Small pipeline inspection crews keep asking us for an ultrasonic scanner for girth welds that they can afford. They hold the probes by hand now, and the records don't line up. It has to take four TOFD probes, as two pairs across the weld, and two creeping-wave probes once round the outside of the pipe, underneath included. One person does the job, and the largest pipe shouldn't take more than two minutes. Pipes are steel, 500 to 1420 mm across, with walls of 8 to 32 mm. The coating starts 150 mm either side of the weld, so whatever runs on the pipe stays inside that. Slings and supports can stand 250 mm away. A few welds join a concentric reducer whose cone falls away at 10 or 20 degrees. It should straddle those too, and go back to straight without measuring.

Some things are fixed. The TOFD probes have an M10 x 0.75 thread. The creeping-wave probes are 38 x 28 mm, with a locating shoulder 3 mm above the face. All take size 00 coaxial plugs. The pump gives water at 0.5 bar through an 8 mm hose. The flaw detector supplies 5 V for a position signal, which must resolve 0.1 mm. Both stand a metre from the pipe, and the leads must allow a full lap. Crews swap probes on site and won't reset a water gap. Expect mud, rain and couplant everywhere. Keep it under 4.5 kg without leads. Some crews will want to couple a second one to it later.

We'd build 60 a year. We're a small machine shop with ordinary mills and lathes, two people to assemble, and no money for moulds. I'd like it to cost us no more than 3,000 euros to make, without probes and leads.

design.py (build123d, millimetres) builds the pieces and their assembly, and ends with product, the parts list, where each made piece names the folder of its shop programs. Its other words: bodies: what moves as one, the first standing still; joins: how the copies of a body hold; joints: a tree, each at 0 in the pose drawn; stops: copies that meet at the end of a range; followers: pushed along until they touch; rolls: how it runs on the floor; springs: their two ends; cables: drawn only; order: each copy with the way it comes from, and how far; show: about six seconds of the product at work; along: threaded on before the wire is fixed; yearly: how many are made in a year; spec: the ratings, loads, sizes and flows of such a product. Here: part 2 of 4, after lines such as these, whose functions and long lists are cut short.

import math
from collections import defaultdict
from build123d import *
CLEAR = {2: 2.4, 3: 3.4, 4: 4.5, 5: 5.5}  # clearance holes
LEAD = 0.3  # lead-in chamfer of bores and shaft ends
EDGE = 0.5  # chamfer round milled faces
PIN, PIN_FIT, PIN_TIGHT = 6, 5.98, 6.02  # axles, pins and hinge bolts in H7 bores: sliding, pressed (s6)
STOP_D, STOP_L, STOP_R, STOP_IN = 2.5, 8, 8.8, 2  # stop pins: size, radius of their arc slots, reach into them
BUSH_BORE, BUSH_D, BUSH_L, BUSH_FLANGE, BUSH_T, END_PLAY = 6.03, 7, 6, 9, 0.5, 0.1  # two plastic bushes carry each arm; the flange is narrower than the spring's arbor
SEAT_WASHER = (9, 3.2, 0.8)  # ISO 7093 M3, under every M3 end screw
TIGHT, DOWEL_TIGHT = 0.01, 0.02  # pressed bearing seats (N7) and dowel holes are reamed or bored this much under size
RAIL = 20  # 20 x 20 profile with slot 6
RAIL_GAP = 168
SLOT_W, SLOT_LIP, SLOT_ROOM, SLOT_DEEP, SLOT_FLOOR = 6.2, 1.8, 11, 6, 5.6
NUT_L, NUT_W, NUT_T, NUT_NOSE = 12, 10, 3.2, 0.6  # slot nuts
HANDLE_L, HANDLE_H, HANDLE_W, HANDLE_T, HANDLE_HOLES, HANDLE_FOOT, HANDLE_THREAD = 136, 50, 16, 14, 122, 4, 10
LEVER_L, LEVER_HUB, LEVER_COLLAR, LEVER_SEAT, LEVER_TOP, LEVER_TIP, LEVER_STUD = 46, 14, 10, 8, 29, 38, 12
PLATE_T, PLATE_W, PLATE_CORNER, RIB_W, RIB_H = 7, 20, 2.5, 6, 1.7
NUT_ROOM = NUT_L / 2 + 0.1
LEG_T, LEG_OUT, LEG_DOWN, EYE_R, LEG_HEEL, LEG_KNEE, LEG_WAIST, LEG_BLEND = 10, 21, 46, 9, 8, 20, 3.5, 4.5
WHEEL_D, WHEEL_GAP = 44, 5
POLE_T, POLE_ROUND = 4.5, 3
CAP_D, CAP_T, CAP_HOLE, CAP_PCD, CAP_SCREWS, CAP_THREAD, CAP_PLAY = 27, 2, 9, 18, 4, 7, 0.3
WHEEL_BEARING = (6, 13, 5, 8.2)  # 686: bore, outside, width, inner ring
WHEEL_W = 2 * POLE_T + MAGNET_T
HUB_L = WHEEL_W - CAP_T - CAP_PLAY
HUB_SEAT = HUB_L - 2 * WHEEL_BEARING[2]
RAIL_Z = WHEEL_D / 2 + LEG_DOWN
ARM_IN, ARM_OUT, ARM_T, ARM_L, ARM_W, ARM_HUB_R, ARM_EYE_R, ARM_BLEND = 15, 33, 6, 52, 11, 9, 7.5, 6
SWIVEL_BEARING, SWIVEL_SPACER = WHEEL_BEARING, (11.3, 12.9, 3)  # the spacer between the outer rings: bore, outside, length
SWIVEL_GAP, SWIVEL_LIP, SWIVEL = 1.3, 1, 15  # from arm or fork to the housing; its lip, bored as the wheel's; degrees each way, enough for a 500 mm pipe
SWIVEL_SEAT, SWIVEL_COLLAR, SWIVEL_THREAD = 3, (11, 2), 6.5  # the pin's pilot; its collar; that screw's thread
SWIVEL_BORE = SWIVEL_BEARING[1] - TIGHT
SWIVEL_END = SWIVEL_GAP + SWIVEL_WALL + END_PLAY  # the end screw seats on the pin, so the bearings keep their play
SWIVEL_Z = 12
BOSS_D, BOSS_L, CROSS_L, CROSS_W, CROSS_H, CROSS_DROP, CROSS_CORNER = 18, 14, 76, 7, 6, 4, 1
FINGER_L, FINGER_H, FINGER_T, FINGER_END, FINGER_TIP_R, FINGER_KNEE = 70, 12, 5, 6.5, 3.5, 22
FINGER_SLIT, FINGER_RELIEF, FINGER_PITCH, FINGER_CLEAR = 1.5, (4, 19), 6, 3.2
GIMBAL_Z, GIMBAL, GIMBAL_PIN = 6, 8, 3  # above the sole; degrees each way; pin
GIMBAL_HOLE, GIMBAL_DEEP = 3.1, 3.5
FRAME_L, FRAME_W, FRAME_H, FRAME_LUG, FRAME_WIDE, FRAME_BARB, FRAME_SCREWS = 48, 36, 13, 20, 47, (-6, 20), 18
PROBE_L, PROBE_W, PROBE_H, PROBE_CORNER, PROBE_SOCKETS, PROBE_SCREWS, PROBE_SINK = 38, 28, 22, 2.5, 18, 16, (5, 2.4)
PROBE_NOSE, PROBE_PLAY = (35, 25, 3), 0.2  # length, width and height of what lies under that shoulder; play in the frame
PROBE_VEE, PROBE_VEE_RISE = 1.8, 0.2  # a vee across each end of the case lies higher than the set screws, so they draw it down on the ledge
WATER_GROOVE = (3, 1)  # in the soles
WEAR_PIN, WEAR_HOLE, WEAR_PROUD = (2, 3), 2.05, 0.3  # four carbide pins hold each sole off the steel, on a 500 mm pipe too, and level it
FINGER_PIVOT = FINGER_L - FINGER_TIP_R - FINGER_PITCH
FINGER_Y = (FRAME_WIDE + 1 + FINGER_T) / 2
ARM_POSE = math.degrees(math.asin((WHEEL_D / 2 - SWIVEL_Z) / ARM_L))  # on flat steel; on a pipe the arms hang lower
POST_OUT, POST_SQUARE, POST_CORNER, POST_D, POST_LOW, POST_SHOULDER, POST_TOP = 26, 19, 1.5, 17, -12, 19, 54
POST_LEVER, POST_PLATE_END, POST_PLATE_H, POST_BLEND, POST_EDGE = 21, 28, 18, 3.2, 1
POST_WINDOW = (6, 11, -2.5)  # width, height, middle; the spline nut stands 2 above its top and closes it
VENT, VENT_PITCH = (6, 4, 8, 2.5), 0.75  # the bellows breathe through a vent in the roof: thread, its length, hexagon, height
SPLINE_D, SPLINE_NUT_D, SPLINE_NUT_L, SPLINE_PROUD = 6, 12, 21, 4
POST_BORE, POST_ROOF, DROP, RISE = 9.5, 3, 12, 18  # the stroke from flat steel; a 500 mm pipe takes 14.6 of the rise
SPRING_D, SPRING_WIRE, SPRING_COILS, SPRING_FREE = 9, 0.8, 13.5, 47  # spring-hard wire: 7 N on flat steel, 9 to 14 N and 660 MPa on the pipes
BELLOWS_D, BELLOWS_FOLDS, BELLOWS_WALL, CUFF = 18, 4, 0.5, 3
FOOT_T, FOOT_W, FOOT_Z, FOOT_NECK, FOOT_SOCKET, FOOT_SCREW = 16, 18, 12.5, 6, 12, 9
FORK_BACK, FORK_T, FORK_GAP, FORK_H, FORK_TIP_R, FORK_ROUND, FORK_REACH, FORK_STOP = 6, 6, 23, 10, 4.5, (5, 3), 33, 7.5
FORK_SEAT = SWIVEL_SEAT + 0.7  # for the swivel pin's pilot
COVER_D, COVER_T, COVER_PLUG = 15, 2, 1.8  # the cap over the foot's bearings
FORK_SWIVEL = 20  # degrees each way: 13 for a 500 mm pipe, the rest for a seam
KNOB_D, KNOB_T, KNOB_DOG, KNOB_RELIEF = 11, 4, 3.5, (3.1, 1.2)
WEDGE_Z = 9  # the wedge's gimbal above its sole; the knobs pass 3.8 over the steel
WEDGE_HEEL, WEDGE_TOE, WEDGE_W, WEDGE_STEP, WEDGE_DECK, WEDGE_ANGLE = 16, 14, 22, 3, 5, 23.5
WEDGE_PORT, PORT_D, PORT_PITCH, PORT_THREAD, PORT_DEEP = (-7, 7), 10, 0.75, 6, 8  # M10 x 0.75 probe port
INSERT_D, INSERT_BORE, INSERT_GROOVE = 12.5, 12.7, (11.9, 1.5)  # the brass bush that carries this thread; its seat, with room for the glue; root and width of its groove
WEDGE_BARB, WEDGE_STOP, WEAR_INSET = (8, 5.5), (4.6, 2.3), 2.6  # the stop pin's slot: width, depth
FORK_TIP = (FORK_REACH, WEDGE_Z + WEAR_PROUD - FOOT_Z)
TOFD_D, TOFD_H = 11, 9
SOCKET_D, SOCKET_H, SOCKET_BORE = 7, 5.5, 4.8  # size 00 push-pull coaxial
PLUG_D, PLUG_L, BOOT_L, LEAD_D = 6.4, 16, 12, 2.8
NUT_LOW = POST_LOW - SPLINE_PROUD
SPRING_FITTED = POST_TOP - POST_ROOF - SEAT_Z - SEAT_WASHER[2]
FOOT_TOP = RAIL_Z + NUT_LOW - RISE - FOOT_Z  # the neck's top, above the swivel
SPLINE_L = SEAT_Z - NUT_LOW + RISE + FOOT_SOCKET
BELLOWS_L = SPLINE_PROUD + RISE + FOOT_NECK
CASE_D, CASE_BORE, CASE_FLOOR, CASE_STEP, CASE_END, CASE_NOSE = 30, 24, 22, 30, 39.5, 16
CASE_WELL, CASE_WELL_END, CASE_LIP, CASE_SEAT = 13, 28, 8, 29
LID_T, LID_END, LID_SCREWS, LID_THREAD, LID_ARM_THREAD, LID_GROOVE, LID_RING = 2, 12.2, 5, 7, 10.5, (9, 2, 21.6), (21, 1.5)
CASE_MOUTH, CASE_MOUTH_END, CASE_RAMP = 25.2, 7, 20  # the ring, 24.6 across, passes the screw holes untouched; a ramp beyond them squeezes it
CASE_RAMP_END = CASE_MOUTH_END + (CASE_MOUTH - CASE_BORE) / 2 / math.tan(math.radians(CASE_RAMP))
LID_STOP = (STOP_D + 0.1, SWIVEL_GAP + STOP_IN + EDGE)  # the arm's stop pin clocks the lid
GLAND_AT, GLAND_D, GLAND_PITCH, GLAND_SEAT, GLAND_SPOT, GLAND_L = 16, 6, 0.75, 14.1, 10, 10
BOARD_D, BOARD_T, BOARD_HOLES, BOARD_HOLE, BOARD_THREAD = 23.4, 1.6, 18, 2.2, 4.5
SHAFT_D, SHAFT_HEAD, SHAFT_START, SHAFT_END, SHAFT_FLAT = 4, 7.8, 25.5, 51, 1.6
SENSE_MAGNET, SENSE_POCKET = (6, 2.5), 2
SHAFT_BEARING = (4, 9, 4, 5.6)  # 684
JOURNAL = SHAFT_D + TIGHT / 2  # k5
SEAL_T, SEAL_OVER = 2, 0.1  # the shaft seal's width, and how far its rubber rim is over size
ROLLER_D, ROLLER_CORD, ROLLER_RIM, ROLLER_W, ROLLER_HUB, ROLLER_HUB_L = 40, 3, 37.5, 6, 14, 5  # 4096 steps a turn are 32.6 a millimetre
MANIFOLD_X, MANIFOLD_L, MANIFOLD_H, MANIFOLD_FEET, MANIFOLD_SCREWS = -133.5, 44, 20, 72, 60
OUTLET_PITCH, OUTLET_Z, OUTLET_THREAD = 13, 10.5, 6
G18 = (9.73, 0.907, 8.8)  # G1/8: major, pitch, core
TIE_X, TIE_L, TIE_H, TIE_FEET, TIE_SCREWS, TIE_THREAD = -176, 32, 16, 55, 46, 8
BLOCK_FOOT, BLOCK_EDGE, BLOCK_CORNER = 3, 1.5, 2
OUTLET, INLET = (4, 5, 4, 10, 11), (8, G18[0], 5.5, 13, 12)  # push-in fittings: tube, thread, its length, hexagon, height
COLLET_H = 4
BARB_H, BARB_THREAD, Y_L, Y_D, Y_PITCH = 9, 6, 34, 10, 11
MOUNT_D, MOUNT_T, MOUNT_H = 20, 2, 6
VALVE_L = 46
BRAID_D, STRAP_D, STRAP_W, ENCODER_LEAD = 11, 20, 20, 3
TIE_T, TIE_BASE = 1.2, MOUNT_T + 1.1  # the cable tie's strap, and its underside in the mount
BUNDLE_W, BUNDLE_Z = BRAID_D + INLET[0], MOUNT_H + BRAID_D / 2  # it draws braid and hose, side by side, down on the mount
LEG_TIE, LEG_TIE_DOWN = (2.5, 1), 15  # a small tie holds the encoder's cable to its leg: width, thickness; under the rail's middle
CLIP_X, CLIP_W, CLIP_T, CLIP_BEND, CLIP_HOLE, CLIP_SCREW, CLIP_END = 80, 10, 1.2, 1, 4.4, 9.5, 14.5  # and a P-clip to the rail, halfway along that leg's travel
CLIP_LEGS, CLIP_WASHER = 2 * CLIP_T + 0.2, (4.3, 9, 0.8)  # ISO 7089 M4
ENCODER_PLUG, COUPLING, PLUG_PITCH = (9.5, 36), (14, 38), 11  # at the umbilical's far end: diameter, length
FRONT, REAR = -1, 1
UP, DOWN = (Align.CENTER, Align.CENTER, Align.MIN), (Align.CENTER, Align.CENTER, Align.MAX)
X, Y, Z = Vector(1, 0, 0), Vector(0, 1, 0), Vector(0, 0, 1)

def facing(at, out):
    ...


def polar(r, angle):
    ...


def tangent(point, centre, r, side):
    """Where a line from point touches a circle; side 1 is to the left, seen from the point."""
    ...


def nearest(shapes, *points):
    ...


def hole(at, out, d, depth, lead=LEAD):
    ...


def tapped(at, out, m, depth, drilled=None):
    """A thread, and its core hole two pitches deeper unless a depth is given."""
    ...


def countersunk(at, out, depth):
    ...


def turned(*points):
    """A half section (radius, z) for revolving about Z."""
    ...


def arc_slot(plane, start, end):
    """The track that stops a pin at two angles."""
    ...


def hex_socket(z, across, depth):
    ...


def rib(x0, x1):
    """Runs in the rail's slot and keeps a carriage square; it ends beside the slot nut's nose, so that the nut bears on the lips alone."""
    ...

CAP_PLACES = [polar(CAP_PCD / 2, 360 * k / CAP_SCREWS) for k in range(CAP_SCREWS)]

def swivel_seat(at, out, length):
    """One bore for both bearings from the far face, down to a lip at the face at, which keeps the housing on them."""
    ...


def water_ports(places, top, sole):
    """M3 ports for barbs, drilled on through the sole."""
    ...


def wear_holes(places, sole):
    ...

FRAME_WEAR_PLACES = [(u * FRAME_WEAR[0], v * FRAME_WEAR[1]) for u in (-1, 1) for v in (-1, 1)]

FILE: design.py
# ================================================================ posts
def make_post():
    """Clamps to the rail's -Y face, the lever on its -X side."""
    h, side = RAIL / 2, POST_SQUARE / 2
    front = -h - PLATE_T
    with BuildPart() as post:
        with BuildSketch(Plane.XY.offset(POST_LOW)) as plan:
            with Locations((0, -POST_OUT)):
                Rectangle(POST_SQUARE, POST_SQUARE)
            chamfer(plan.vertices().group_by(Axis.Y)[0], POST_CORNER)
        extrude(amount=POST_SHOULDER - POST_LOW)
        with Locations((0, -POST_OUT, POST_SHOULDER)):
            Cone(POST_D / 2 + LEAD + POST_SHOULDER - POST_LOW, POST_D / 2 + LEAD, POST_SHOULDER - POST_LOW, align=DOWN, mode=Mode.INTERSECT)
            Cylinder(POST_D / 2, POST_TOP - POST_SHOULDER, align=UP)
        chamfer(post.edges().group_by(Axis.Z)[-1], POST_EDGE)
        with BuildSketch() as plate:
            Polygon((-POST_PLATE_END, -h), (-POST_PLATE_END, front), (-side, front), (-side, -POST_OUT), (side, -POST_OUT), (side, -h), align=None)
            fillet(nearest(plate.vertices(), (-side, front)), POST_BLEND)
        extrude(amount=POST_PLATE_H / 2, both=True)
        chamfer(post.faces().sort_by(Axis.X)[0].edges().filter_by(Axis.Y), POST_CORNER)
        rib(NUT_ROOM - POST_LEVER, side)
        hole((-POST_LEVER, front, 0), -Y, CLEAR[5], PLATE_T, 0)
        hole((0, -POST_OUT, POST_LOW), -Z, SPLINE_NUT_D, SPLINE_NUT_L - SPLINE_PROUD, EDGE)
        hole((0, -POST_OUT, POST_LOW), -Z, POST_BORE, POST_TOP - POST_ROOF - POST_LOW, 0)
        hole((0, -POST_OUT, POST_TOP), Z, VENT[0], POST_ROOF, 0)
        with BuildSketch(Plane.YZ):
            with Locations((-POST_OUT, POST_WINDOW[2])):
                SlotOverall(POST_WINDOW[1], POST_WINDOW[0], rotation=90)
        extrude(amount=side, both=True, mode=Mode.SUBTRACT)
        hole((0, RIB_H - h, 0), Y, 3, POST_OUT - h, 0)  # set screw for the spline nut
    return post.part


def make_left_post():
    with BuildPart() as post:
        add(make_post())
        mirror(about=Plane.YZ, mode=Mode.REPLACE)
    return post.part


def make_post_spring():
    with BuildPart() as spring:
        Cylinder(SPRING_D / 2, SPRING_FITTED, align=UP)
        hole((0, 0, 0), -Z, SPRING_D - 2 * SPRING_WIRE, SPRING_FITTED, 0)
    return spring.part


def make_foot():
    """Swivel axis along X through the origin, the fork at +X."""
    top = FOOT_TOP - FOOT_NECK
    with BuildPart() as foot:
        with BuildSketch(Plane.YZ):
            Circle(FOOT_W / 2)
            Rectangle(FOOT_W, top, align=(Align.CENTER, Align.MIN))
        extrude(amount=FOOT_T / 2, both=True)
        chamfer(foot.faces().filter_by(Axis.X).edges(), EDGE)
        Cylinder(SPLINE_NUT_D / 2, FOOT_TOP, align=UP)
        swivel_seat((FOOT_T / 2, 0, 0), X, FOOT_T)
        extrude(arc_slot(Plane.YZ.offset(FOOT_T / 2), -FORK_SWIVEL, FORK_SWIVEL), amount=-STOP_IN - LEAD, mode=Mode.SUBTRACT)
        hole((0, 0, FOOT_TOP), Z, SPLINE_D + 0.02, FOOT_SOCKET)
        hole((0, -FOOT_W / 2, FOOT_TOP - FOOT_SCREW), -Y, 3, FOOT_W / 2, 0)
    return foot.part


def make_fork():
    """Back at x = 0 on the swivel axis; the legs dip to the gimbal."""
    h, tip, wide = FORK_H / 2, FORK_TIP, FORK_GAP + 2 * FORK_T
    knees = (2 * FORK_BACK, h), (FORK_BACK, -h)
    with BuildPart() as fork:
        with BuildSketch(Plane.XZ):
            Polygon((0, h), (0, -h), knees[1], tangent(knees[1], tip, FORK_TIP_R, -1), tip, tangent(knees[0], tip, FORK_TIP_R, 1), knees[0], align=None)
            with Locations(tip):
                Circle(FORK_TIP_R)
        extrude(amount=wide / 2, both=True)
        fillet(fork.faces().sort_by(Axis.X)[0].edges().filter_by(Axis.Z), FORK_ROUND[0])
        with BuildSketch():
            with Locations((FORK_BACK + FORK_REACH, 0)):
                RectangleRounded(2 * FORK_REACH, FORK_GAP, FORK_ROUND[1])
        extrude(amount=2 * FORK_H, both=True, mode=Mode.SUBTRACT)
        hole((0, 0, 0), -X, PIN, FORK_SEAT)
        hole((0, 0, 0), -X, CLEAR[4], FORK_BACK, 0)
        hole((0, STOP_R, 0), -X, STOP_D - DOWEL_TIGHT, FORK_BACK + FORK_ROUND[1], 0)
        hole((tip[0], wide / 2, tip[1]), Y, 4, wide, 0)
        hole((tip[0] - FORK_STOP, wide / 2, tip[1]), Y, STOP_D - DOWEL_TIGHT, FORK_T, 0)
    return fork.part


KNOB_SECTION = [(0, KNOB_T), (KNOB_D / 2 - EDGE, KNOB_T), (KNOB_D / 2, KNOB_T - EDGE), (KNOB_D / 2, 0), (2, 0), (2, EDGE - FORK_T),
                (GIMBAL_PIN / 2, -FORK_T), (GIMBAL_PIN / 2, LEAD - FORK_T - KNOB_DOG), (GIMBAL_PIN / 2 - LEAD, -FORK_T - KNOB_DOG), (0, -FORK_T - KNOB_DOG)]


def make_gimbal_screw():
    """A knurled M4 screw whose plain tip carries the wedge."""
    with BuildPart() as screw:
        revolve(turned(*KNOB_SECTION), Axis.Z)
        revolve(turned((KNOB_RELIEF[0] / 2, 0), (KNOB_RELIEF[0] / 2, -KNOB_RELIEF[1]), (3, -KNOB_RELIEF[1]), (3, 0)), Axis.Z, mode=Mode.SUBTRACT)
    return screw.part


PORT_OUT = Vector(-math.sin(math.radians(WEDGE_ANGLE)), 0, math.cos(math.radians(WEDGE_ANGLE)))
WEAR_PLACES = [(x, y) for x in (WEAR_INSET - WEDGE_HEEL, WEDGE_TOE - WEAR_INSET) for y in (WEAR_INSET - WEDGE_W / 2, WEDGE_W / 2 - WEAR_INSET)]


def make_wedge():
    """Gimbal axis along Y through the origin; the beam leaves under it toward +X, at 60 degrees in steel (2730 to 5920 m/s)."""
    slope = lambda x: (x, WEDGE_PORT[1] + (x - WEDGE_PORT[0]) * math.tan(math.radians(WEDGE_ANGLE)))
    bx, by = WEDGE_BARB
    with BuildPart() as wedge:
        with BuildSketch(Plane.XZ):
            Polygon((-WEDGE_HEEL, -WEDGE_Z), (WEDGE_TOE, -WEDGE_Z), (WEDGE_TOE, WEDGE_DECK), (WEDGE_STEP, WEDGE_DECK),
                    slope(WEDGE_STEP), slope(-WEDGE_HEEL), align=None)
        extrude(amount=WEDGE_W / 2, both=True)
        chamfer(wedge.faces().sort_by(Axis.Z)[0].edges(), EDGE)
        port = (WEDGE_PORT[0], 0, WEDGE_PORT[1])
        hole(port, PORT_OUT, INSERT_BORE, PORT_THREAD, 0)
        hole(port, PORT_OUT, PORT_D - PORT_PITCH, PORT_DEEP, 0)
        water_ports(((bx, by), (bx, -by)), WEDGE_DECK, -WEDGE_Z)
        with BuildSketch(Plane.XY.offset(-WEDGE_Z)):  # wets the beam's track, whichever way the scanner runs
            with Locations((bx, 0)):
                SlotCenterToCenter(2 * by, WATER_GROOVE[0], rotation=90)
            with Locations((0, -by), (0, by)):
                SlotCenterToCenter(2 * bx, WATER_GROOVE[0])
        extrude(amount=WATER_GROOVE[1], mode=Mode.SUBTRACT)
        for side in (-1, 1):
            hole((0, side * WEDGE_W / 2, 0), side * Y, GIMBAL_HOLE, GIMBAL_DEEP)
        with BuildSketch(Plane.XZ.offset(-WEDGE_W / 2)):  # open at the heel: with its two screws out, the wedge slides off the stop pin
            with Locations((-WEDGE_HEEL, 0)):
                SlotCenterToCenter(2 * (WEDGE_HEEL - FORK_STOP), WEDGE_STOP[0])
        extrude(amount=WEDGE_STOP[1], mode=Mode.SUBTRACT)
        wear_holes(WEAR_PLACES, -WEDGE_Z)
    return wedge.part


INSERT_GROOVE_ENDS = [(side * INSERT_GROOVE[1] - PORT_THREAD) / 2 for side in (-1, 1)]


def make_port_insert():
    """Slips into the wedge without straining it; the glue keys into its groove. Mouth at z = 0"""
    root, (low, high) = INSERT_GROOVE[0] / 2, INSERT_GROOVE_ENDS
    with BuildPart() as insert:
        Cylinder(INSERT_D / 2, PORT_THREAD, align=DOWN)
        chamfer(insert.edges().group_by(Axis.Z)[0], LEAD)
        revolve(turned((root, low), (INSERT_D, low), (INSERT_D, high), (root, high)), Axis.Z, mode=Mode.SUBTRACT)
        hole((0, 0, 0), Z, PORT_D, PORT_THREAD, 0)
    return insert.part


# ================================================================ encoder
def make_encoder_lid():
    """Its pilot sits in the arm's eye; the screws hold its spigot's wider step, and the ring seals beyond them."""
    r, step, pilot, (g0, width, root) = CASE_BORE / 2 - 0.02, CASE_MOUTH / 2 - 0.02, PIN_FIT / 2, LID_GROOVE
    with BuildPart() as lid:
        revolve(turned((0, -SWIVEL_SEAT), (pilot - LEAD, -SWIVEL_SEAT), (pilot, LEAD - SWIVEL_SEAT), (pilot, 0), (CASE_D / 2, 0), (CASE_D / 2, LID_T),
                       (step, LID_T), (step, CASE_MOUTH_END - 0.2), (r, CASE_MOUTH_END - 0.2 + step - r),
                       (r, g0), (root / 2, g0), (root / 2, g0 + width), (r, g0 + width), (r, LID_END - EDGE), (r - EDGE, LID_END), (0, LID_END)), Axis.Z)
        tapped((0, 0, -SWIVEL_SEAT), -Z, 4, LID_ARM_THREAD)
        hole((0, STOP_R, 0), -Z, *LID_STOP, 0)
        for side in (-1, 1):
            tapped((side * CASE_MOUTH / 2, 0, LID_SCREWS), side * X, 2, LID_THREAD)
    return lid.part


def make_encoder_case():
    r, mouth, bore, seat = CASE_D / 2, CASE_MOUTH / 2, CASE_BORE / 2, SHAFT_BEARING[1] / 2 + 0.01
    with BuildPart() as case:
        revolve(turned((mouth + LEAD, LID_T), (r, LID_T), (r, CASE_STEP - 1), (r - 1, CASE_STEP), (CASE_NOSE / 2, CASE_STEP),
                       (CASE_NOSE / 2, CASE_END - EDGE), (CASE_NOSE / 2 - EDGE, CASE_END), (seat + LEAD, CASE_END), (seat, CASE_END - LEAD),
                       (seat, CASE_SEAT), (CASE_LIP / 2, CASE_SEAT), (CASE_LIP / 2, CASE_WELL_END), (CASE_WELL / 2, CASE_WELL_END),
                       (CASE_WELL / 2, CASE_FLOOR), (bore, CASE_FLOOR), (bore, CASE_RAMP_END), (mouth, CASE_MOUTH_END), (mouth, LID_T + LEAD)), Axis.Z)
        for side in (-1, 1):
            tapped((0, side * BOARD_HOLES / 2, CASE_FLOOR), -Z, 2, BOARD_THREAD)
            countersunk((side * r, 0, LID_SCREWS), side * X, r - bore + 1)
        hole((r, 0, GLAND_AT), X, GLAND_SPOT, r - GLAND_SEAT, 0)
        hole((r, 0, GLAND_AT), X, GLAND_D, r - bore + 1, 0)
    return case.part


SHAFT_SECTION = [(0, SHAFT_START), (SHAFT_HEAD / 2, SHAFT_START), (SHAFT_HEAD / 2, CASE_SEAT - 0.5), (SHAFT_BEARING[3] / 2 - 0.1, CASE_SEAT - 0.5),
                 (SHAFT_BEARING[3] / 2 - 0.1, CASE_SEAT), (JOURNAL / 2, CASE_SEAT), (JOURNAL / 2, SHAFT_END - LEAD), (JOURNAL / 2 - LEAD, SHAFT_END), (0, SHAFT_END)]
ROLLER_START = SHAFT_END - ROLLER_W - ROLLER_HUB_L


def make_encoder_shaft():
    with BuildPart() as shaft:
        revolve(turned(*SHAFT_SECTION), Axis.Z)
        hole((0, 0, SHAFT_START), -Z, SENSE_MAGNET[0] + 0.05, SENSE_POCKET, 0)
        with Locations((SHAFT_FLAT + 1, 0, ROLLER_START + EDGE)):
            Box(2, SHAFT_D, ROLLER_HUB_L - 1, align=UP, mode=Mode.SUBTRACT)
    return shaft.part


def make_encoder_wheel():
    rim, root, side = ROLLER_RIM / 2, ROLLER_D / 2 - ROLLER_CORD, SHAFT_END - ROLLER_W
    g0, g1 = (SHAFT_END - ROLLER_W / 2 + s * ROLLER_CORD / 2 for s in (-1, 1))
    with BuildPart() as wheel:
        revolve(turned((0, ROLLER_START), (ROLLER_HUB / 2, ROLLER_START), (ROLLER_HUB / 2, side), (rim, side), (rim, g0), (root, g0),
                       (root, g1), (rim, g1), (rim, SHAFT_END), (0, SHAFT_END)), Axis.Z)
        hole((0, 0, ROLLER_START), -Z, SHAFT_D + 0.02, SHAFT_END - ROLLER_START)
        hole((ROLLER_HUB / 2, 0, ROLLER_START + ROLLER_HUB_L / 2), X, 3, ROLLER_HUB / 2, 0)
    return wheel.part


def make_encoder_board():
    with BuildPart() as board:
        Cylinder(BOARD_D / 2, BOARD_T, align=UP)
        for side in (-1, 1):
            hole((0, side * BOARD_HOLES / 2, 0), -Z, BOARD_HOLE, BOARD_T, 0)
    return board.part


# ================================================================ water and cable blocks
def footed_block(length, height, feet, screws):
    """A chamfered block on two screwed feet, as wide as the rail."""
    with BuildPart() as block:
        Box(length, RAIL, height, align=UP)
        chamfer(block.faces().sort_by(Axis.Z)[-1].edges(), BLOCK_EDGE)
        with BuildSketch() as plan:
            Rectangle(feet, RAIL)
            chamfer(plan.vertices(), BLOCK_CORNER)
        extrude(amount=BLOCK_FOOT)
        for side in (-1, 1):
            hole((side * screws / 2, 0, BLOCK_FOOT), Z, CLEAR[3], BLOCK_FOOT, 0)
    return block.part


def make_manifold():
    with BuildPart() as block:
        add(footed_block(MANIFOLD_L, MANIFOLD_H, MANIFOLD_FEET, MANIFOLD_SCREWS))
        hole((0, 0, MANIFOLD_H), Z, G18[0], INLET[2] + 1.5, 0)
        hole((0, 0, MANIFOLD_H), Z, G18[2], MANIFOLD_H - OUTLET_Z + 1, 0)
        for k in (-1, 0, 1):
            for side in (-1, 1):
                tapped((k * OUTLET_PITCH, side * RAIL / 2, OUTLET_Z), side * Y, 5, OUTLET_THREAD, RAIL / 2)
        tapped((MANIFOLD_L / 2, 0, OUTLET_Z), X, 5, OUTLET_THREAD, MANIFOLD_L / 2 + OUTLET_PITCH)  # the gallery, shut by a set screw in thread sealant
    return block.part


def make_tie_block():
    with BuildPart() as block:
        add(footed_block(TIE_L, TIE_H, TIE_FEET, TIE_SCREWS))
        tapped((0, 0, TIE_H), Z, 3, TIE_THREAD)
    return block.part


# ================================================================ bought parts
def shank(m, length):
    return [(m / 2, 0), (m / 2, 0.12 * m - length), (0.38 * m, -length), (0, -length)]


def make_cap_screw(m, length):
    """ISO 4762"""
    d, key = {2: (3.8, 1.5), 3: (5.5, 2.5), 5: (8.5, 4)}[m]
    with BuildPart() as screw:
        revolve(turned((0, m), (0.45 * d, m), (d / 2, 0.9 * m), (d / 2, 0), *shank(m, length)), Axis.Z)
        hex_socket(m, key, 0.55 * m)
    return screw.part


def make_button_screw(m, length):
    """ISO 7380"""
    r, h = 0.95 * m, 0.55 * m
    with BuildPart() as screw:
        revolve(turned((0, h), (0.45 * r, h), (0.9 * r, 0.4 * h), (r, 0.15 * h), (r, 0), *shank(m, length)), Axis.Z)
        hex_socket(h, {3: 2, 4: 2.5, 5: 3}[m], 0.6 * h)
    return screw.part


def make_sunk_screw(m, length):
    """ISO 10642"""
    r = 1.12 * m
    with BuildPart() as screw:
        revolve(turned((0, 0), (r, 0), (m / 2, m / 2 - r), *shank(m, length)[1:]), Axis.Z)
        hex_socket(0, 0.65 * m, 0.45 * m)
    return screw.part


def make_set_screw(m, length):
    """ISO 4026"""
    with BuildPart() as screw:
        revolve(turned((0, 0), *shank(m, length)), Axis.Z)
        hex_socket(0, m / 2, 0.4 * length)
    return screw.part


def make_dowel(d, length):
    """A pin or disc with both ends chamfered."""
    with BuildPart() as pin:
        Cylinder(d / 2, length, align=UP)
        chamfer(pin.edges().filter_by(GeomType.CIRCLE), d / 10)
    return pin.part


def make_ring(bore, outside, height):
    with BuildPart() as ring:
        Cylinder(outside / 2, height, align=UP)
        hole((0, 0, 0), -Z, bore, height, 0)
    return ring.part


def make_inner_ring(size):
    return make_ring(size[0], size[3], size[2])


def make_outer_ring(size):
    return make_ring(size[3] + 0.1, size[1], size[2])


def make_swivel_bush():
    """The flange stands on z = 0."""
    with BuildPart() as bush:
        Cylinder(BUSH_FLANGE / 2, BUSH_T, align=UP)
        Cylinder(BUSH_D / 2, BUSH_L - BUSH_T, align=DOWN)
        hole((0, 0, BUSH_T), Z, BUSH_BORE, BUSH_L, 0)
    return bush.part


def make_o_ring(bore, cord):
    with BuildPart() as ring:
        Torus((bore + cord) / 2, cord / 2)
    return ring.part


def make_slot_nut(m):
    """Its shoulders bear on the lips at z = 0."""
    bevel = NUT_T - (SLOT_DEEP - SLOT_LIP - (NUT_W - SLOT_FLOOR) / 2) + 0.2
    with BuildPart() as nut:
        Box(NUT_L, NUT_W, NUT_T, align=DOWN)
        chamfer(nut.faces().sort_by(Axis.Z)[0].edges().filter_by(Axis.X), bevel)
        Box(NUT_L, RIB_W, NUT_NOSE, align=UP)
        hole((0, 0, 1), Z, m, NUT_T + 1, 0)
    return nut.part


def make_lever_insert(tapped_through):
    """The steel insert of an adjustable lever, bearing at z = 0, with the screw that holds the handle."""
    with BuildPart() as insert:
        Cylinder(LEVER_COLLAR / 2, LEVER_SEAT + 6, align=UP)
        Cylinder(2, LEVER_TOP - 3, align=UP)
        with Locations((0, 0, LEVER_TOP - 3)):
            Cylinder(3.5, 2.5, align=UP)
        hex_socket(LEVER_TOP - 0.5, 3, 1.8)
        if tapped_through:
            hole((0, 0, 0), -Z, 5, LEVER_STUD, 0)
        else:
            revolve(turned((0, 0), *shank(5, LEVER_STUD)), Axis.Z)
    return insert.part


def make_lever_handle():
    r = LEVER_HUB / 2
    with BuildPart() as handle:
        for x, z, wide, thick in ((0, LEVER_TOP - 6, 10, 9), (LEVER_L, LEVER_TIP - 2.5, 6.5, 4.5)):
            with BuildSketch(Plane.YZ.offset(x)):
                with Locations((0, z)):
                    RectangleRounded(wide, thick, 1.5)
        loft()
        revolve(turned((0, LEVER_SEAT), (r - 0.8, LEVER_SEAT), (r - 0.5, LEVER_SEAT + 5), (r, LEVER_SEAT + 5.5), (r, LEVER_TOP - 1.5), (r - 1.5, LEVER_TOP), (0, LEVER_TOP)), Axis.Z)
        hole((0, 0, LEVER_SEAT), -Z, LEVER_COLLAR + 0.1, 6, 0)
        hole((0, 0, LEVER_TOP + 5), Z, 4.2, LEVER_TOP, 0)
        hole((0, 0, LEVER_TOP + 5), Z, 7.6, 8, 0)
    return handle.part


def make_handle():
    """A bridge handle of channel section, open outward, screwed through its feet."""
    def arch(inset, radius, low):
        with BuildSketch(Plane.YZ) as shape:
            with Locations((0, low)):
                Rectangle(HANDLE_L - 2 * inset, HANDLE_H - inset - low, align=(Align.CENTER, Align.MIN))
            fillet(shape.vertices().group_by(Axis.Y)[-1], radius)
        return shape.sketch

    with BuildPart() as handle:
        extrude(arch(0, 20, 0), amount=HANDLE_W / 2, both=True)
        extrude(arch(HANDLE_T, 8, 0), amount=HANDLE_W, both=True, mode=Mode.SUBTRACT)
        fillet([e for e in handle.faces().filter_by(Axis.X).edges() if e.center().Z > 0.1], 1.4)
        with BuildSketch(Plane.YZ):
            add(Plane.YZ.to_local_coords(arch(-1, 20, HANDLE_FOOT)))
            add(Plane.YZ.to_local_coords(arch(HANDLE_T - 2.5, 10.5, HANDLE_FOOT)), mode=Mode.SUBTRACT)
        extrude(amount=HANDLE_W / 2 - 3, both=True, mode=Mode.SUBTRACT)
        for side in (-1, 1):
            hole((0, side * HANDLE_HOLES / 2, 0), -Z, CLEAR[5], HANDLE_FOOT, 0)
    return handle.part


def make_spline_shaft():
    with BuildPart() as shaft:
        Cylinder(SPLINE_D / 2, SPLINE_L, align=UP)
        chamfer(shaft.edges().filter_by(GeomType.CIRCLE), LEAD)
        with Locations((SPLINE_D / 2, 0, 0), (-SPLINE_D / 2, 0, 0)):
            Cylinder(0.8, SPLINE_L, align=UP, mode=Mode.SUBTRACT)
        with Locations((0, -SPLINE_D / 2, FOOT_SOCKET - FOOT_SCREW)):
            Box(SPLINE_D, 0.6, 4, mode=Mode.SUBTRACT)
        hole((0, 0, SPLINE_L), Z, 3, 9, 0)
    return shaft.part


def make_spline_nut():
    with BuildPart() as nut:
        add(make_ring(SPLINE_D + 0.06, SPLINE_NUT_D, SPLINE_NUT_L))
        with Locations((SPLINE_D / 2, 0, 0), (-SPLINE_D / 2, 0, 0)):  # the rows of balls
            Cylinder(0.76, SPLINE_NUT_L, align=UP)
        with Locations((0, SPLINE_NUT_D / 2, -NUT_LOW)):  # seat for the set screw
            Box(4, 1, 4, mode=Mode.SUBTRACT)
    return nut.part


def make_bellows():
    root, crest = SPLINE_NUT_D / 2 - 0.18, BELLOWS_D / 2 - BELLOWS_WALL  # the cuffs are stretched on
    step = (BELLOWS_L - 2 * CUFF) / (2 * BELLOWS_FOLDS)
    inner = [(root, 0), *[(crest if k % 2 else root + 0.4 * (0 < k < 2 * BELLOWS_FOLDS), CUFF + k * step) for k in range(2 * BELLOWS_FOLDS + 1)], (root, BELLOWS_L)]
    with BuildPart() as bellows:
        revolve(turned(*inner, *[(r + BELLOWS_WALL, z) for r, z in reversed(inner)]), Axis.Z)
    return bellows.part


def make_post_vent():
    """Its membrane lies in the head, between the bore and the cross hole."""
    d, length, hexagon, height = VENT
    with BuildPart() as vent:
        with BuildSketch():
            RegularPolygon(hexagon / 2, 6, major_radius=False)
        extrude(amount=height)
        Cylinder(d / 2, length, align=DOWN)
        hole((0, 0, -length), -Z, 3, length + 0.6, 0)
        hole((0, hexagon / 2, 1.6), Y, 1, hexagon, 0)
    return vent.part


def make_cover_cap():
    with BuildPart() as cap:
        Cylinder(COVER_D / 2, COVER_T, align=UP)
        fillet(cap.edges().group_by(Axis.Z)[-1], 1)
        Cylinder(SWIVEL_BORE / 2 - 0.4, COVER_PLUG, align=DOWN)
        with Locations((0, 0, -LEAD)):  # its rib, as it sits
            Cylinder(SWIVEL_BORE / 2 + 0.045, COVER_PLUG - 2 * LEAD, align=DOWN)
        hole((0, 0, COVER_T / 2), Z, SWIVEL_BORE - 3, COVER_T / 2 + COVER_PLUG, 0)
    return cap.part


def coax_socket(x, z):
    with Locations((x, 0, z)):
        Cylinder(SOCKET_D / 2, SOCKET_H, align=UP)
    hole((x, 0, z + SOCKET_H), Z, SOCKET_BORE, SOCKET_H - 0.5, 0)


def make_tofd_probe():
    """Potted; its crystal's face presses on the floor of the wedge's port."""
    with BuildPart() as probe:
        revolve(turned((0, -PORT_DEEP), (4.4, -PORT_DEEP), (4.4, 1 - PORT_THREAD), (PORT_D / 2, 1 - PORT_THREAD), (PORT_D / 2, 1), (TOFD_D / 2, 1),
                       (TOFD_D / 2, TOFD_H - 1), (TOFD_D / 2 - 1, TOFD_H), (0, TOFD_H)), Axis.Z)
        coax_socket(0, TOFD_H)
    return probe.part


def make_creeping_probe():
    """Potted, with a sending and a receiving crystal."""
    with BuildPart() as probe:
        with BuildSketch(Plane.XY.offset(PROBE_NOSE[2])):
            RectangleRounded(PROBE_L, PROBE_W, PROBE_CORNER)
        extrude(amount=PROBE_H - PROBE_NOSE[2])
        chamfer(probe.faces().sort_by(Axis.Z)[-1].edges(), EDGE)
        with BuildSketch():
            RectangleRounded(*PROBE_NOSE[:2], PROBE_CORNER)
        extrude(amount=PROBE_NOSE[2])
        with BuildSketch(Plane.XZ):  # the vees for the frame's set screws
            with Locations((0, GIMBAL_Z + PROBE_VEE_RISE)), GridLocations(PROBE_L, 0, 2, 1):
                RegularPolygon(PROBE_VEE, 4)
        extrude(amount=PROBE_W, both=True, mode=Mode.SUBTRACT)
        for side in (-1, 1):
            coax_socket(side * PROBE_SOCKETS / 2, PROBE_H)
            hole((0, side * PROBE_SCREWS / 2, PROBE_H), Z, *PROBE_SINK, 0)
            with Locations((0, side * PROBE_SCREWS / 2, PROBE_H - PROBE_SINK[1])):  # the sunk screws of its cover
                add(make_cap_screw(2, 5))
    return probe.part

def make_coax_plug():
    r = PLUG_D / 2
    grip = [(r - 0.4 * (k % 4 > 1), z) for k, z in enumerate((0, 3, 3, 4, 4, 7, 7, 8, 8, 11, 11, 12, 12, PLUG_L))]
    with BuildPart() as plug:
        revolve(turned((0, 1 - SOCKET_H), (SOCKET_BORE / 2, 1 - SOCKET_H), (SOCKET_BORE / 2, 0), *grip, (2.2, PLUG_L), (2.2, PLUG_L + 3), (0, PLUG_L + 3)), Axis.Z)
    return plug.part


def make_plug_boot():
    with BuildPart() as boot:
        revolve(turned((2.2, 0), (PLUG_D / 2, 0), (PLUG_D / 2, 3.5), (2.5, 4.5), (2, BOOT_L), (LEAD_D / 2, BOOT_L), (LEAD_D / 2, 3), (2.2, 3)), Axis.Z)
    return boot.part


def make_barb():
    with BuildPart() as barb:
        with BuildSketch():
            RegularPolygon(2.5, 6, major_radius=False)
        extrude(amount=3)
        revolve(turned((0, -BARB_THREAD), (1.5, -BARB_THREAD), (1.5, 3), (1.25, 3), (1.25, 5.5), (1.7, 5.5), (1.2, BARB_H), (0, BARB_H)), Axis.Z)
        hole((0, 0, BARB_H), Z, 1.6, BARB_H + BARB_THREAD, 0)
    return barb.part


def make_fitting(tube, thread, thread_l, hexagon, height):
    with BuildPart() as fitting:
        with BuildSketch():
            RegularPolygon(hexagon / 2, 6, major_radius=False, rotation=30)
        extrude(amount=height - 2.5)
        Cylinder(hexagon / 2 - 0.1, height, align=UP)
        Cylinder(thread / 2, thread_l, align=DOWN)
        hole((0, 0, height), Z, tube + 2, 3, 0)
        hole((0, 0, height), Z, tube + 0.1, height - 1, 0)
        hex_socket(1, 0.625 * tube, 1 + thread_l)  # the passage takes a hex key, as no spanner fits between the outlets
    return fitting.part


def make_collet(tube, thread, thread_l, hexagon, height):
    with BuildPart() as collet:
        revolve(turned((tube / 2 + 0.05, height - 3), (tube / 2 + 1, height - 3), (tube / 2 + 1, height + 1.5), (hexagon / 2, height + 1.5),
                       (hexagon / 2, height + COLLET_H - EDGE), (hexagon / 2 - EDGE, height + COLLET_H), (tube / 2 + 0.05, height + COLLET_H)), Axis.Z)
    return collet.part


def push_in_end(at, out, length):
    """A barrel with its release collar, the mouth at the given point."""
    with Locations(facing(at, out)):
        Cylinder(Y_D / 2 - 0.3, 1.5, align=DOWN)
        Cylinder(3.2, 3, align=DOWN)
        with Locations((0, 0, -2.5)):
            Cylinder(Y_D / 2, length - 6.5, align=DOWN)
        with Locations((0, 0, 4 - length)):
            Cone(3, Y_D / 2, 4, align=DOWN)


def make_y_piece():
    ends = [((0, s * Y_PITCH / 2, 0), -Z) for s in (-1, 1)] + [((0, 0, Y_L), Z)]
    with BuildPart() as piece:
        with BuildSketch(Plane.XY.offset(8)):
            SlotCenterToCenter(Y_PITCH, 7.6, rotation=90)
        extrude(amount=Y_L / 2 - 5)
        for at, out in ends:
            push_in_end(at, out, Y_L / 2 + 3)
        for at, out in ends:
            hole(at, out, OUTLET[0] + 0.1, Y_L / 2 - 0.5, 0)
        hole((0, Y_PITCH / 2, Y_L / 2), Y, 2.5, Y_PITCH, 0)
        hole((Y_D / 2, 0, Y_L / 3), X, 2.6, Y_D, 0)  # its mounting hole
    return piece.part


def make_inline_valve():
    with BuildPart() as valve:
        Box(13, 13, 22)
        fillet(valve.edges(), 2)
        for side in (-1, 1):
            with Locations(facing(side * VALVE_L / 2 * Z, side * Z)):
                Cylinder(6.5, 2, align=DOWN)
                Cylinder(5, 4, align=DOWN)
                with Locations((0, 0, -3.5)):
                    Cylinder(6.4, VALVE_L / 2 - 12, align=DOWN)
        with Locations(facing((0, 0, 0), X)):
            Cylinder(6, 12, align=UP)
            Box(15, 4, 17, align=UP)
        hole((0, 0, VALVE_L / 2), Z, INLET[0] + 0.1, VALVE_L, 0)
    return valve.part


def make_gland():
    with BuildPart() as gland:
        with BuildSketch():
            RegularPolygon(4, 6, major_radius=False)
        extrude(amount=GLAND_L - 2)
        Cone(3.9, 3, GLAND_L, align=UP)
        Cylinder(GLAND_D / 2, 3, align=DOWN)
        hole((0, 0, GLAND_L), Z, ENCODER_LEAD, GLAND_L + 3, 0)
    return gland.part


def make_tie_mount():
    with BuildPart() as mount:
        Cylinder(MOUNT_D / 2, MOUNT_T, align=UP)
        Box(11, 10, MOUNT_H, align=UP)
        with Locations((0, 0, MOUNT_T + 1)):
            Box(12, 5, 1.4, align=UP, mode=Mode.SUBTRACT)
        hole((0, 0, MOUNT_H), Z, 6.8, MOUNT_H - MOUNT_T - 0.6, 0)
        hole((0, 0, MOUNT_T + 0.6), Z, CLEAR[3], MOUNT_H, 1.66)
    return mount.part


def make_cable_tie():
    """Drawn tight through the mount and round the umbilical."""
    inside = BUNDLE_Z + BRAID_D / 2 - TIE_BASE - TIE_T
    with BuildPart() as tie:
        with BuildSketch(Plane.XZ):
            with Locations((0, TIE_T + inside / 2)):
                RectangleRounded(BUNDLE_W + 2 * TIE_T, inside + 2 * TIE_T, 3.8 + TIE_T)
                RectangleRounded(BUNDLE_W, inside, 3.8, mode=Mode.SUBTRACT)
        extrude(amount=2.3, both=True)
        with Locations((-BUNDLE_W / 2 - 3, 0, 7)):
            Box(5, 7, 6)
    return tie.part


LEG_SLOPE = (LEG_OUT + LEG_WAIST - RAIL / 2 - PLATE_T) / (LEG_DOWN - math.sqrt(EYE_R ** 2 - LEG_WAIST ** 2) - RAIL / 2 - 0.5)
LEG_FACE = -RAIL / 2 - PLATE_T - LEG_SLOPE * (LEG_TIE_DOWN + LEG_TIE[0] / 2 - RAIL / 2 - 0.5)  # a leg's slanted face, at the tie's lower edge
LEG_CABLE = (-LEG_T / 2, LEG_FACE - ENCODER_LEAD / 2)


def make_leg_tie():
    """Drawn tight round a leg's shank and the cable on its slanted face"""
    (width, thick), heel, corner = LEG_TIE, LEG_HEEL - RAIL / 2, (0, LEG_FACE)
    touch = tangent(corner, LEG_CABLE, ENCODER_LEAD / 2, 1)
    with BuildPart() as tie:
        with BuildSketch(mode=Mode.PRIVATE) as inside:
            Polygon((0, heel), (-LEG_T, heel), (-LEG_T, LEG_FACE), (-LEG_T - touch[0], touch[1]), touch, corner, align=None)
            with Locations(LEG_CABLE):
                Circle(ENCODER_LEAD / 2)
        with BuildSketch():
            offset(inside.sketch, thick)
            add(inside.sketch, mode=Mode.SUBTRACT)
        extrude(amount=width / 2, both=True)
        with Locations((thick / 2, (heel + LEG_FACE) / 2, 0)):  # its head
            Box(3.6, 5, 4.7, align=(Align.MIN, Align.CENTER, Align.CENTER))
    return tie.part


def make_cable_clip():
    """A P-clip, drawn closed: the cable runs along Y above x = 0, and the screw stands at +X."""
    r, bend = (ENCODER_LEAD + CLIP_T) / 2, CLIP_BEND + CLIP_T / 2
    middle, upper = r + CLIP_T / 2, CLIP_LEGS - CLIP_T / 2
    fall = math.degrees(math.asin((middle - upper - bend) / (r + bend)))
    knee = polar(r + bend, fall)[0]
    with BuildPart() as clip:
        with BuildLine(Plane.XZ) as path:
            Line((CLIP_END, CLIP_T / 2), (0, CLIP_T / 2))
            CenterArc((0, middle), r, -90, -270 - fall)
            CenterArc((knee, upper + bend), bend, 180 - fall, 90 + fall)
            Line((knee, upper), (CLIP_END, upper))
        with BuildSketch(Plane((CLIP_END, 0, CLIP_T / 2), x_dir=Y, z_dir=-X)):
            Rectangle(CLIP_W, CLIP_T)
        sweep(path=path.line)
        hole((CLIP_SCREW, 0, 0), -Z, CLIP_HOLE, CLIP_LEGS, 0)
        fillet(clip.edges().filter_by(Axis.Z).group_by(Axis.X)[-1], 0.4 * CLIP_W)
    return clip.part


def make_rubber_band(length, width, height):
    """Stretched round an oval of that length and width."""
    with BuildPart() as band:
        with BuildSketch():
            Ellipse(length / 2 + 1, width / 2 + 1)
            Ellipse(length / 2, width / 2, mode=Mode.SUBTRACT)
        extrude(amount=height)
    return band.part


def make_encoder_plug():
    """Push-pull, size 0B, keyed; the cable enters at z = 0."""
    r, length = ENCODER_PLUG[0] / 2, ENCODER_PLUG[1]
    with BuildPart() as plug:
        revolve(turned((0, 0), (r - 2, 0), (r - 1, 7), (r, 7), (r, length - 10), (3.5, length - 10), (3.5, length), (2.8, length), (2.8, length - 8), (0, length - 8)), Axis.Z)
        with Locations((0, 3.5, length - 10)):
            Box(1, 1, 8, align=UP)
    return plug.part


def make_hose_coupling():
    """The plug of a quick coupling; the hose is pushed in at z = 0."""
    r, length = COUPLING[0] / 2, COUPLING[1]
    with BuildPart() as coupling:
        revolve(turned((0, 0), (r - 0.5, 0), (r - 0.5, 2), (r, 2), (r, length - 16), (4, length - 16), (4, length - 11), (3.2, length - 11), (3.2, length - 9),
                       (4, length - 9), (4, length - 1), (3.4, length), (0, length)), Axis.Z)
        hole((0, 0, 0), -Z, INLET[0] + 0.1, INLET[4], 0)
        hole((0, 0, 0), -Z, 4.5, length, 0)
    return coupling.part


# ================================================================ where each copy sits, and how it gets there
PLACES, BODIES = defaultdict(list), defaultdict(list)
JOINS, JOINTS, STOPS, FOLLOWERS, SPRINGS, ORDER, RUNS = [], [], [], [], [], [], []
LEFT, RIGHT = "left half", "right half"
YELLOW, GREEN, ORANGE = "#f0c814 rubber", "#b4dc50 rubber", "#f07820 rubber"
BAND_LOOP = [(6, 9, 29), (17, 7, 17), (27, 5, 3), (24, 5, -6), (16, 5, -5), (14, 1, 8), (11, -6, 22), (6, -9, 29)]  # from a post round its lever
TO_X = Rot(0, 90, 0)  # lays a turned piece along X
SLIDES = {  # range, and the carriages that move out of the way first
    "front left wheel": ((-133, 13), {"left arm slide": -132}), "front right wheel": ((-1, 115), {"right arm slide": 101}),
    "rear left wheel": ((-142, 24), {}), "rear right wheel": ((-4, 111), {}),
    "left arm": ((-132, 1), {}), "right arm": ((-14, 101), {}), "encoder arm": ((-1, 115), {"rear right wheel slide": 111}),
    "front left post": ((-37, 19), {}), "front right post": ((-16, 90), {}), "rear left post": ((-106, 32), {}), "rear right post": ((-32, 75), {})}
SPREAD = {name + " slide": 60 if "right" in name or "encoder" in name else -30 for name in SLIDES}  # the carriages, clear of the fold and its levers
LEVERS_OPEN = {"front fold lever": 360, "rear fold lever": 360}


def point(place, *at):
    return (place * Pos(*at)).position


def heading(place, way):
    return point(place, way) - place.position


def listed(v):
    return [round(c, 4) + 0.0 for c in v]


def fit(piece, place, body):
    PLACES[piece].append(place)
    BODIES[body].append(f"{piece}-{len(PLACES[piece])}")
    return BODIES[body][-1]


def step(steps, names, way, travel):
    steps.append({"put": names, "from": listed(way), "travel": travel} if steps else {"put": names})


def put(steps, piece, place, body, travel=20, way=Z):
    """Fits a copy that comes in along its own axis way."""
    name = fit(piece, place, body)
    step(steps, [name], heading(place, way), travel)
    return name


def put_group(steps, name, inner, way, travel, **more):
    steps.append({"group": name, "steps": inner})
    steps.append({"put": ["@" + name], "from": listed(way), "travel": travel, **more})


def joint(name, kind, on, moves, at, axis, span=None, ends=(), **more):
    JOINTS.append({"name": name, "type": kind, "on": on, "moves": moves, "at": listed(at), "axis": listed(axis), **({"range": list(span)} if span else {}), **more})
    STOPS.extend({"joint": name, "at": end, "between": list(pair)} for end, pair in zip(span or (), ends))


def half(x):
    return LEFT if x < 0 else RIGHT


def on_rail(x, rail, inside=False):
    """A carriage's place: its -Y side faces away from the rail."""
    return Pos(x, rail * RAIL_GAP / 2, RAIL_Z) * Rot(0, 0, 180 * ((rail == REAR) != inside))


def lever(steps, insert, at, out, lean, body):
    place = Plane(at, x_dir=Vector(*polar(1, 90 - lean)).rotate(Axis.X, 90), z_dir=out).location
    pair = [fit(insert, place, body), fit(insert.replace("insert", "handle"), place, body)]
    step(steps, pair, out, 20)
    return pair[0]


NUTS = defaultdict(list)  # the slot nuts that go into each rail before its end is closed


def clamp(name, carriage, lever_x, rail, lean, steps, travel):
    """Sets a finished carriage on its rail, with its lever and slot nut."""
    body, x, out = name + " carriage", carriage.position.X, heading(carriage, -Y)
    nut = fit("Slot nut M5", carriage * Plane((lever_x, SLOT_LIP - RAIL / 2, 0), x_dir=X, z_dir=-Y).location, body)
    NUTS[half(x), rail].append((abs(point(carriage, lever_x, 0, 0).X), nut))
    CARRIAGE_STEPS.append({"group": name, "steps": steps})
    CARRIAGE_STEPS.append({"put": ["@" + name], **travel})
    lever(CARRIAGE_STEPS, "Lever insert", point(carriage, lever_x, -RAIL / 2 - PLATE_T, 0), out, lean, body)
    span, after = SLIDES[name]
    rail_name = f"{'Left' if x < 0 else 'Right'} rail-{1 + (rail == REAR)}"
    joint(name + " slide", "slide", half(x), body, carriage.position, X, span, holds_by=[nut, rail_name], **({"after": after} if after else {}))


CARRIAGE_STEPS, PORTS, TIPS, TYRES, BAND_LOOPS, LEGS = [], {}, defaultdict(list), [], [], {}


def bearing(steps, name, place, inner_body, outer_body, travel, way=Z):
    rings = [fit(name + " inner ring", place, inner_body), fit(name + " outer ring", place, outer_body)]
    step(steps, rings, heading(place, way), travel)
    return rings


def wheel_unit(name, x, rail, lean):
    name += " wheel"
    fixed, carriage, steps, stack = name + " carriage", on_rail(x, rail), [], []
    axle = carriage * Pos(0, -LEG_OUT, -LEG_DOWN) * TO_X
    wheel = axle * Pos(0, 0, WHEEL_GAP)
    hub = put(stack, "Wheel hub", wheel, name)
    tyre = put(stack, "Pole disc", wheel, name)
    magnet = put(stack, "Ring magnet", wheel * Pos(0, 0, POLE_T), name)
    JOINS.append([put(stack, "Wheel band", wheel * Pos(0, 0, POLE_T + 0.1), name), magnet, "glue"])
    put(stack, "Pole disc", wheel * Pos(0, 0, WHEEL_W) * Rot(180, 0, 0), name, way=-Z)
    for k in range(2):
        rings = bearing(stack, "Wheel bearing", wheel * Pos(0, 0, HUB_SEAT + k * WHEEL_BEARING[2]), fixed, name, 20)
        JOINS.append([rings[1], hub, "press"])
    put(stack, "Wheel cap", wheel * Pos(0, 0, WHEEL_W - CAP_T), name)
    for spot in CAP_PLACES:
        put(stack, "Sunk screw M2x8", wheel * Pos(*spot, WHEEL_W), name, 12)
    put(steps, "Leg", carriage, fixed)
    put(steps, "Wheel axle", axle * Pos(0, 0, -LEG_T) * Rot(0, 0, 90), fixed, 35, -Z)
    put(steps, "Wheel spacer", axle, fixed, 25)
    put_group(steps, name + " stack", stack, heading(axle, Z), 25)
    put(steps, "Button screw M4x8", wheel * Pos(0, 0, HUB_L), fixed, 12)
    clamp(name, carriage, 0, rail, lean, steps, {"from": listed(heading(carriage, -Y)), "travel": 60})
    joint(name, "hinge", fixed, name, wheel.position, X)
    TYRES.append([name, tyre])


def plug(steps, socket, body, name):
    """A coaxial plug with its boot; the lead starts at its tip."""
    boot = socket * Pos(0, 0, PLUG_L)
    pair = [fit("Coax plug", socket, body), fit("Plug boot", boot, body)]
    step(steps, pair, heading(socket, Z), 8)
    TIPS[name].append((body, point(boot, 0, 0, 3), heading(socket, Z), point(boot, 0, 0, BOOT_L)))
    return pair[0]


def barbs(steps, place, spots, top, body, name):
    for x, y in spots:
        put(steps, "Hose barb", place * Pos(x, y, top), body, 6)
    PORTS[name] = sorted(((body, point(place, x, y, top + 3)) for x, y in spots), key=lambda p: p[1].Y)


def wear_pins(steps, place, spots, sole, body, holder):
    for x, y in spots:
        JOINS.append([put(steps, "Wear pin", place * Pos(x, y, sole - WEAR_PROUD), body, 5, -Z), holder, "glue"])


def bushes(steps, place, apart, body, housing):
    """A flanged bush from each end of a bore that runs from the place along its +Z."""
    for end in (Rot(180, 0, 0), Pos(0, 0, apart)):
        JOINS.append([put(steps, "Swivel bush", place * end, body, 12), housing, "press"])


def swivel_bearings(steps, place, pin_body, body, housing):
    """Two bearings and their spacer, pressed in against the lip; the bore runs from the place along its +Z."""
    first = place * Pos(0, 0, SWIVEL_LIP)
    spacer = first * Pos(0, 0, SWIVEL_BEARING[2])
    near = bearing(steps, "Swivel bearing", first, pin_body, body, 18)
    put(steps, "Bearing spacer", spacer, body, 14)
    far = bearing(steps, "Swivel bearing", spacer * Pos(0, 0, SWIVEL_SPACER[2]), pin_body, body, 10)
    JOINS.extend([outer, housing, "press"] for _, outer in (near, far))


def end_screw(steps, place, body):
    """A large washer and its screw, on the end of a pin."""
    put(steps, "Seat washer", place, body, 12)
    put(steps, "Button screw M3x8", place * Pos(0, 0, SEAT_WASHER[2]), body, 16)


def front_probe(name, carriage, hand, pin, steps):
    """Cross bar, fingers, frame and creeping-wave probe at the end of a front arm."""
    link, swivel, probe_body = name + " arm", name + " cross bar", name + " probe"
    reach = LEG_OUT + ARM_L * math.cos(math.radians(ARM_POSE))
    place = carriage * Pos(hand * (ARM_OUT - ARM_T - SWIVEL_GAP), -reach, SWIVEL_Z - RAIL_Z) * Rot(0, 0, 90 - 90 * hand)
    gimbal = place * Pos(CROSS_W - BOSS_L + FINGER_END - FINGER_PIVOT, 0, GIMBAL_Z + WEAR_PROUD - SWIVEL_Z)
    bar_steps, holder = [], []
    bar = put(bar_steps, "Cross bar", place, swivel)
    swivel_bearings(bar_steps, place * facing((0, 0, 0), -X), link, swivel, bar)
    put_group(steps, swivel, bar_steps, heading(place, -X), 16)
    put(steps, "Button screw M4x8", place * facing((SWIVEL_GAP - SWIVEL_END, 0, 0), -X), link, 12)
    frame = put(holder, "Probe frame", gimbal, probe_body)
    wear_pins(holder, gimbal, FRAME_WEAR_PLACES, -GIMBAL_Z, probe_body, frame)
    probe = put(holder, "Creeping-wave probe", gimbal * Pos(0, 0, -GIMBAL_Z), probe_body, 20)
    bite = PROBE_VEE - PROBE_VEE_RISE - shank(3, 5)[2][0]  # the tip's chamfer lies on the vee's lower flank
    for side in (-1, 1):
        put(holder, "Set screw M3x5", gimbal * facing((bite - PROBE_L / 2 - 5, side * FRAME_SCREWS / 2, 0), -X), probe_body, 8)
    barbs(holder, gimbal, [(-FRAME_BARB[0], side * FRAME_BARB[1]) for side in (-1, 1)], FRAME_H - GIMBAL_Z, probe_body, name)
    for side in (-1, 1):
        JOINS.append([plug(holder, gimbal * Pos(side * PROBE_SOCKETS / 2, 0, PROBE_H + SOCKET_H - GIMBAL_Z), probe_body, name), probe, "press"])
    for side in (hand, -hand):
        end, pinned = place * Pos(CROSS_W - BOSS_L + FINGER_END, side * FINGER_Y, -CROSS_DROP), []
        finger = put(pinned, "Finger", end, swivel)
        for k in range(1 + (side != hand)):  # the front finger's second pin limits the gimbal
            dowel = put(pinned, "Dowel 3x8", gimbal * facing((-k * FINGER_PITCH, side * (FINGER_Y + FINGER_T / 2), 0), -side * Y), swivel, 12, -Z)
            JOINS.append([dowel, finger, "press"])
        put_group(steps, f"{name} finger {side}", pinned, heading(place, side * Y), 16)
        put(steps, "Cap screw M3x12", end * Pos(-FINGER_END / 2, 0, FINGER_H / 2), swivel, 14)
        JOINS.append([finger, bar, "clamp"])
        if side == hand:
            put_group(steps, probe_body, holder, heading(place, -side * Y), 50)
    joint(name + " swivel", "hinge", link, swivel, place.position, X, (-SWIVEL, SWIVEL), [(pin, bar)] * 2, lifted=True, holds_by="load")
    joint(name + " gimbal", "hinge", swivel, probe_body, gimbal.position, Y, (-GIMBAL, GIMBAL), [(dowel, frame)] * 2, lifted=True, holds_by="load")


def encoder(arm, steps):
    """A sealed 12-bit magnetic encoder and its measuring wheel, at the end of the rear arm"""
    link, roller = "encoder arm", "encoder wheel"
    place = arm * Pos(0, -ARM_L, ARM_OUT - ARM_T) * Rot(0, 180, 0)
    inside, rotor, cover = [], [], []
    shaft = put(rotor, "Encoder shaft", place, roller)
    JOINS.append([put(rotor, "Sensor magnet", place * Pos(0, 0, SHAFT_START + SENSE_POCKET - SENSE_MAGNET[1]), roller, 6, -Z), shaft, "glue"])
    case = put(inside, "Encoder case", place, link)
    for k in range(2):
        rings = bearing(rotor, "Encoder bearing", place * Pos(0, 0, CASE_SEAT + k * SHAFT_BEARING[2]), roller, link, 28)
        JOINS.extend([[rings[0], shaft, "press"], [rings[1], case, "glue"]])  # pressed on the shaft only, so that they keep their play
    put_group(inside, "encoder rotor", rotor, heading(place, Z), 20)
    JOINS.append([put(inside, "Shaft seal", place * Pos(0, 0, CASE_END - SEAL_T), link, 18), case, "press"])
    tyred = []
    wheel = put(tyred, "Encoder wheel", place, roller)
    tyre = put(tyred, "Encoder tyre", place * Pos(0, 0, SHAFT_END - ROLLER_W / 2), roller, 8)
    put_group(inside, roller, tyred, heading(place, Z), 15)
    put(inside, "Set screw M3x5", place * facing((SHAFT_FLAT + 5, 0, ROLLER_START + ROLLER_HUB_L / 2), X), roller, 20)
    put(inside, "Encoder board", place * Pos(0, 0, CASE_FLOOR - BOARD_T), link, 25, -Z)
    for side in (-1, 1):
        put(inside, "Cap screw M2x5", place * facing((0, side * BOARD_HOLES / 2, CASE_FLOOR - BOARD_T), -Z), link, 28)
    put(inside, "Cable gland", place * facing((GLAND_SEAT, 0, GLAND_AT), X), link, 6)
    put(cover, "Encoder lid", place, link)
    put(cover, "Lid O-ring", place * Pos(0, 0, LID_GROOVE[0] + LID_GROOVE[1] / 2), link, 6)
    put_group(inside, "encoder lid", cover, heading(place, -Z), 15)
    for side in (-1, 1):
        put(inside, "Sunk screw M2x8", place * facing((side * CASE_D / 2, 0, LID_SCREWS), side * X), link, 12)
    put_group(steps, "encoder", inside, heading(place, Z), 8)
    put(steps, "Sunk screw M4x12", place * facing((0, 0, -ARM_T), -Z), link, 16)
    joint(roller, "hinge", link, roller, point(place, 0, 0, SHAFT_END), X)
    TYRES.append([roller, tyre])
    TIPS["encoder"].append((link, point(place, 0, 2, CASE_FLOOR - BOARD_T - 4.5), heading(place, X), point(place, GLAND_SEAT + GLAND_L, 0, GLAND_AT)))
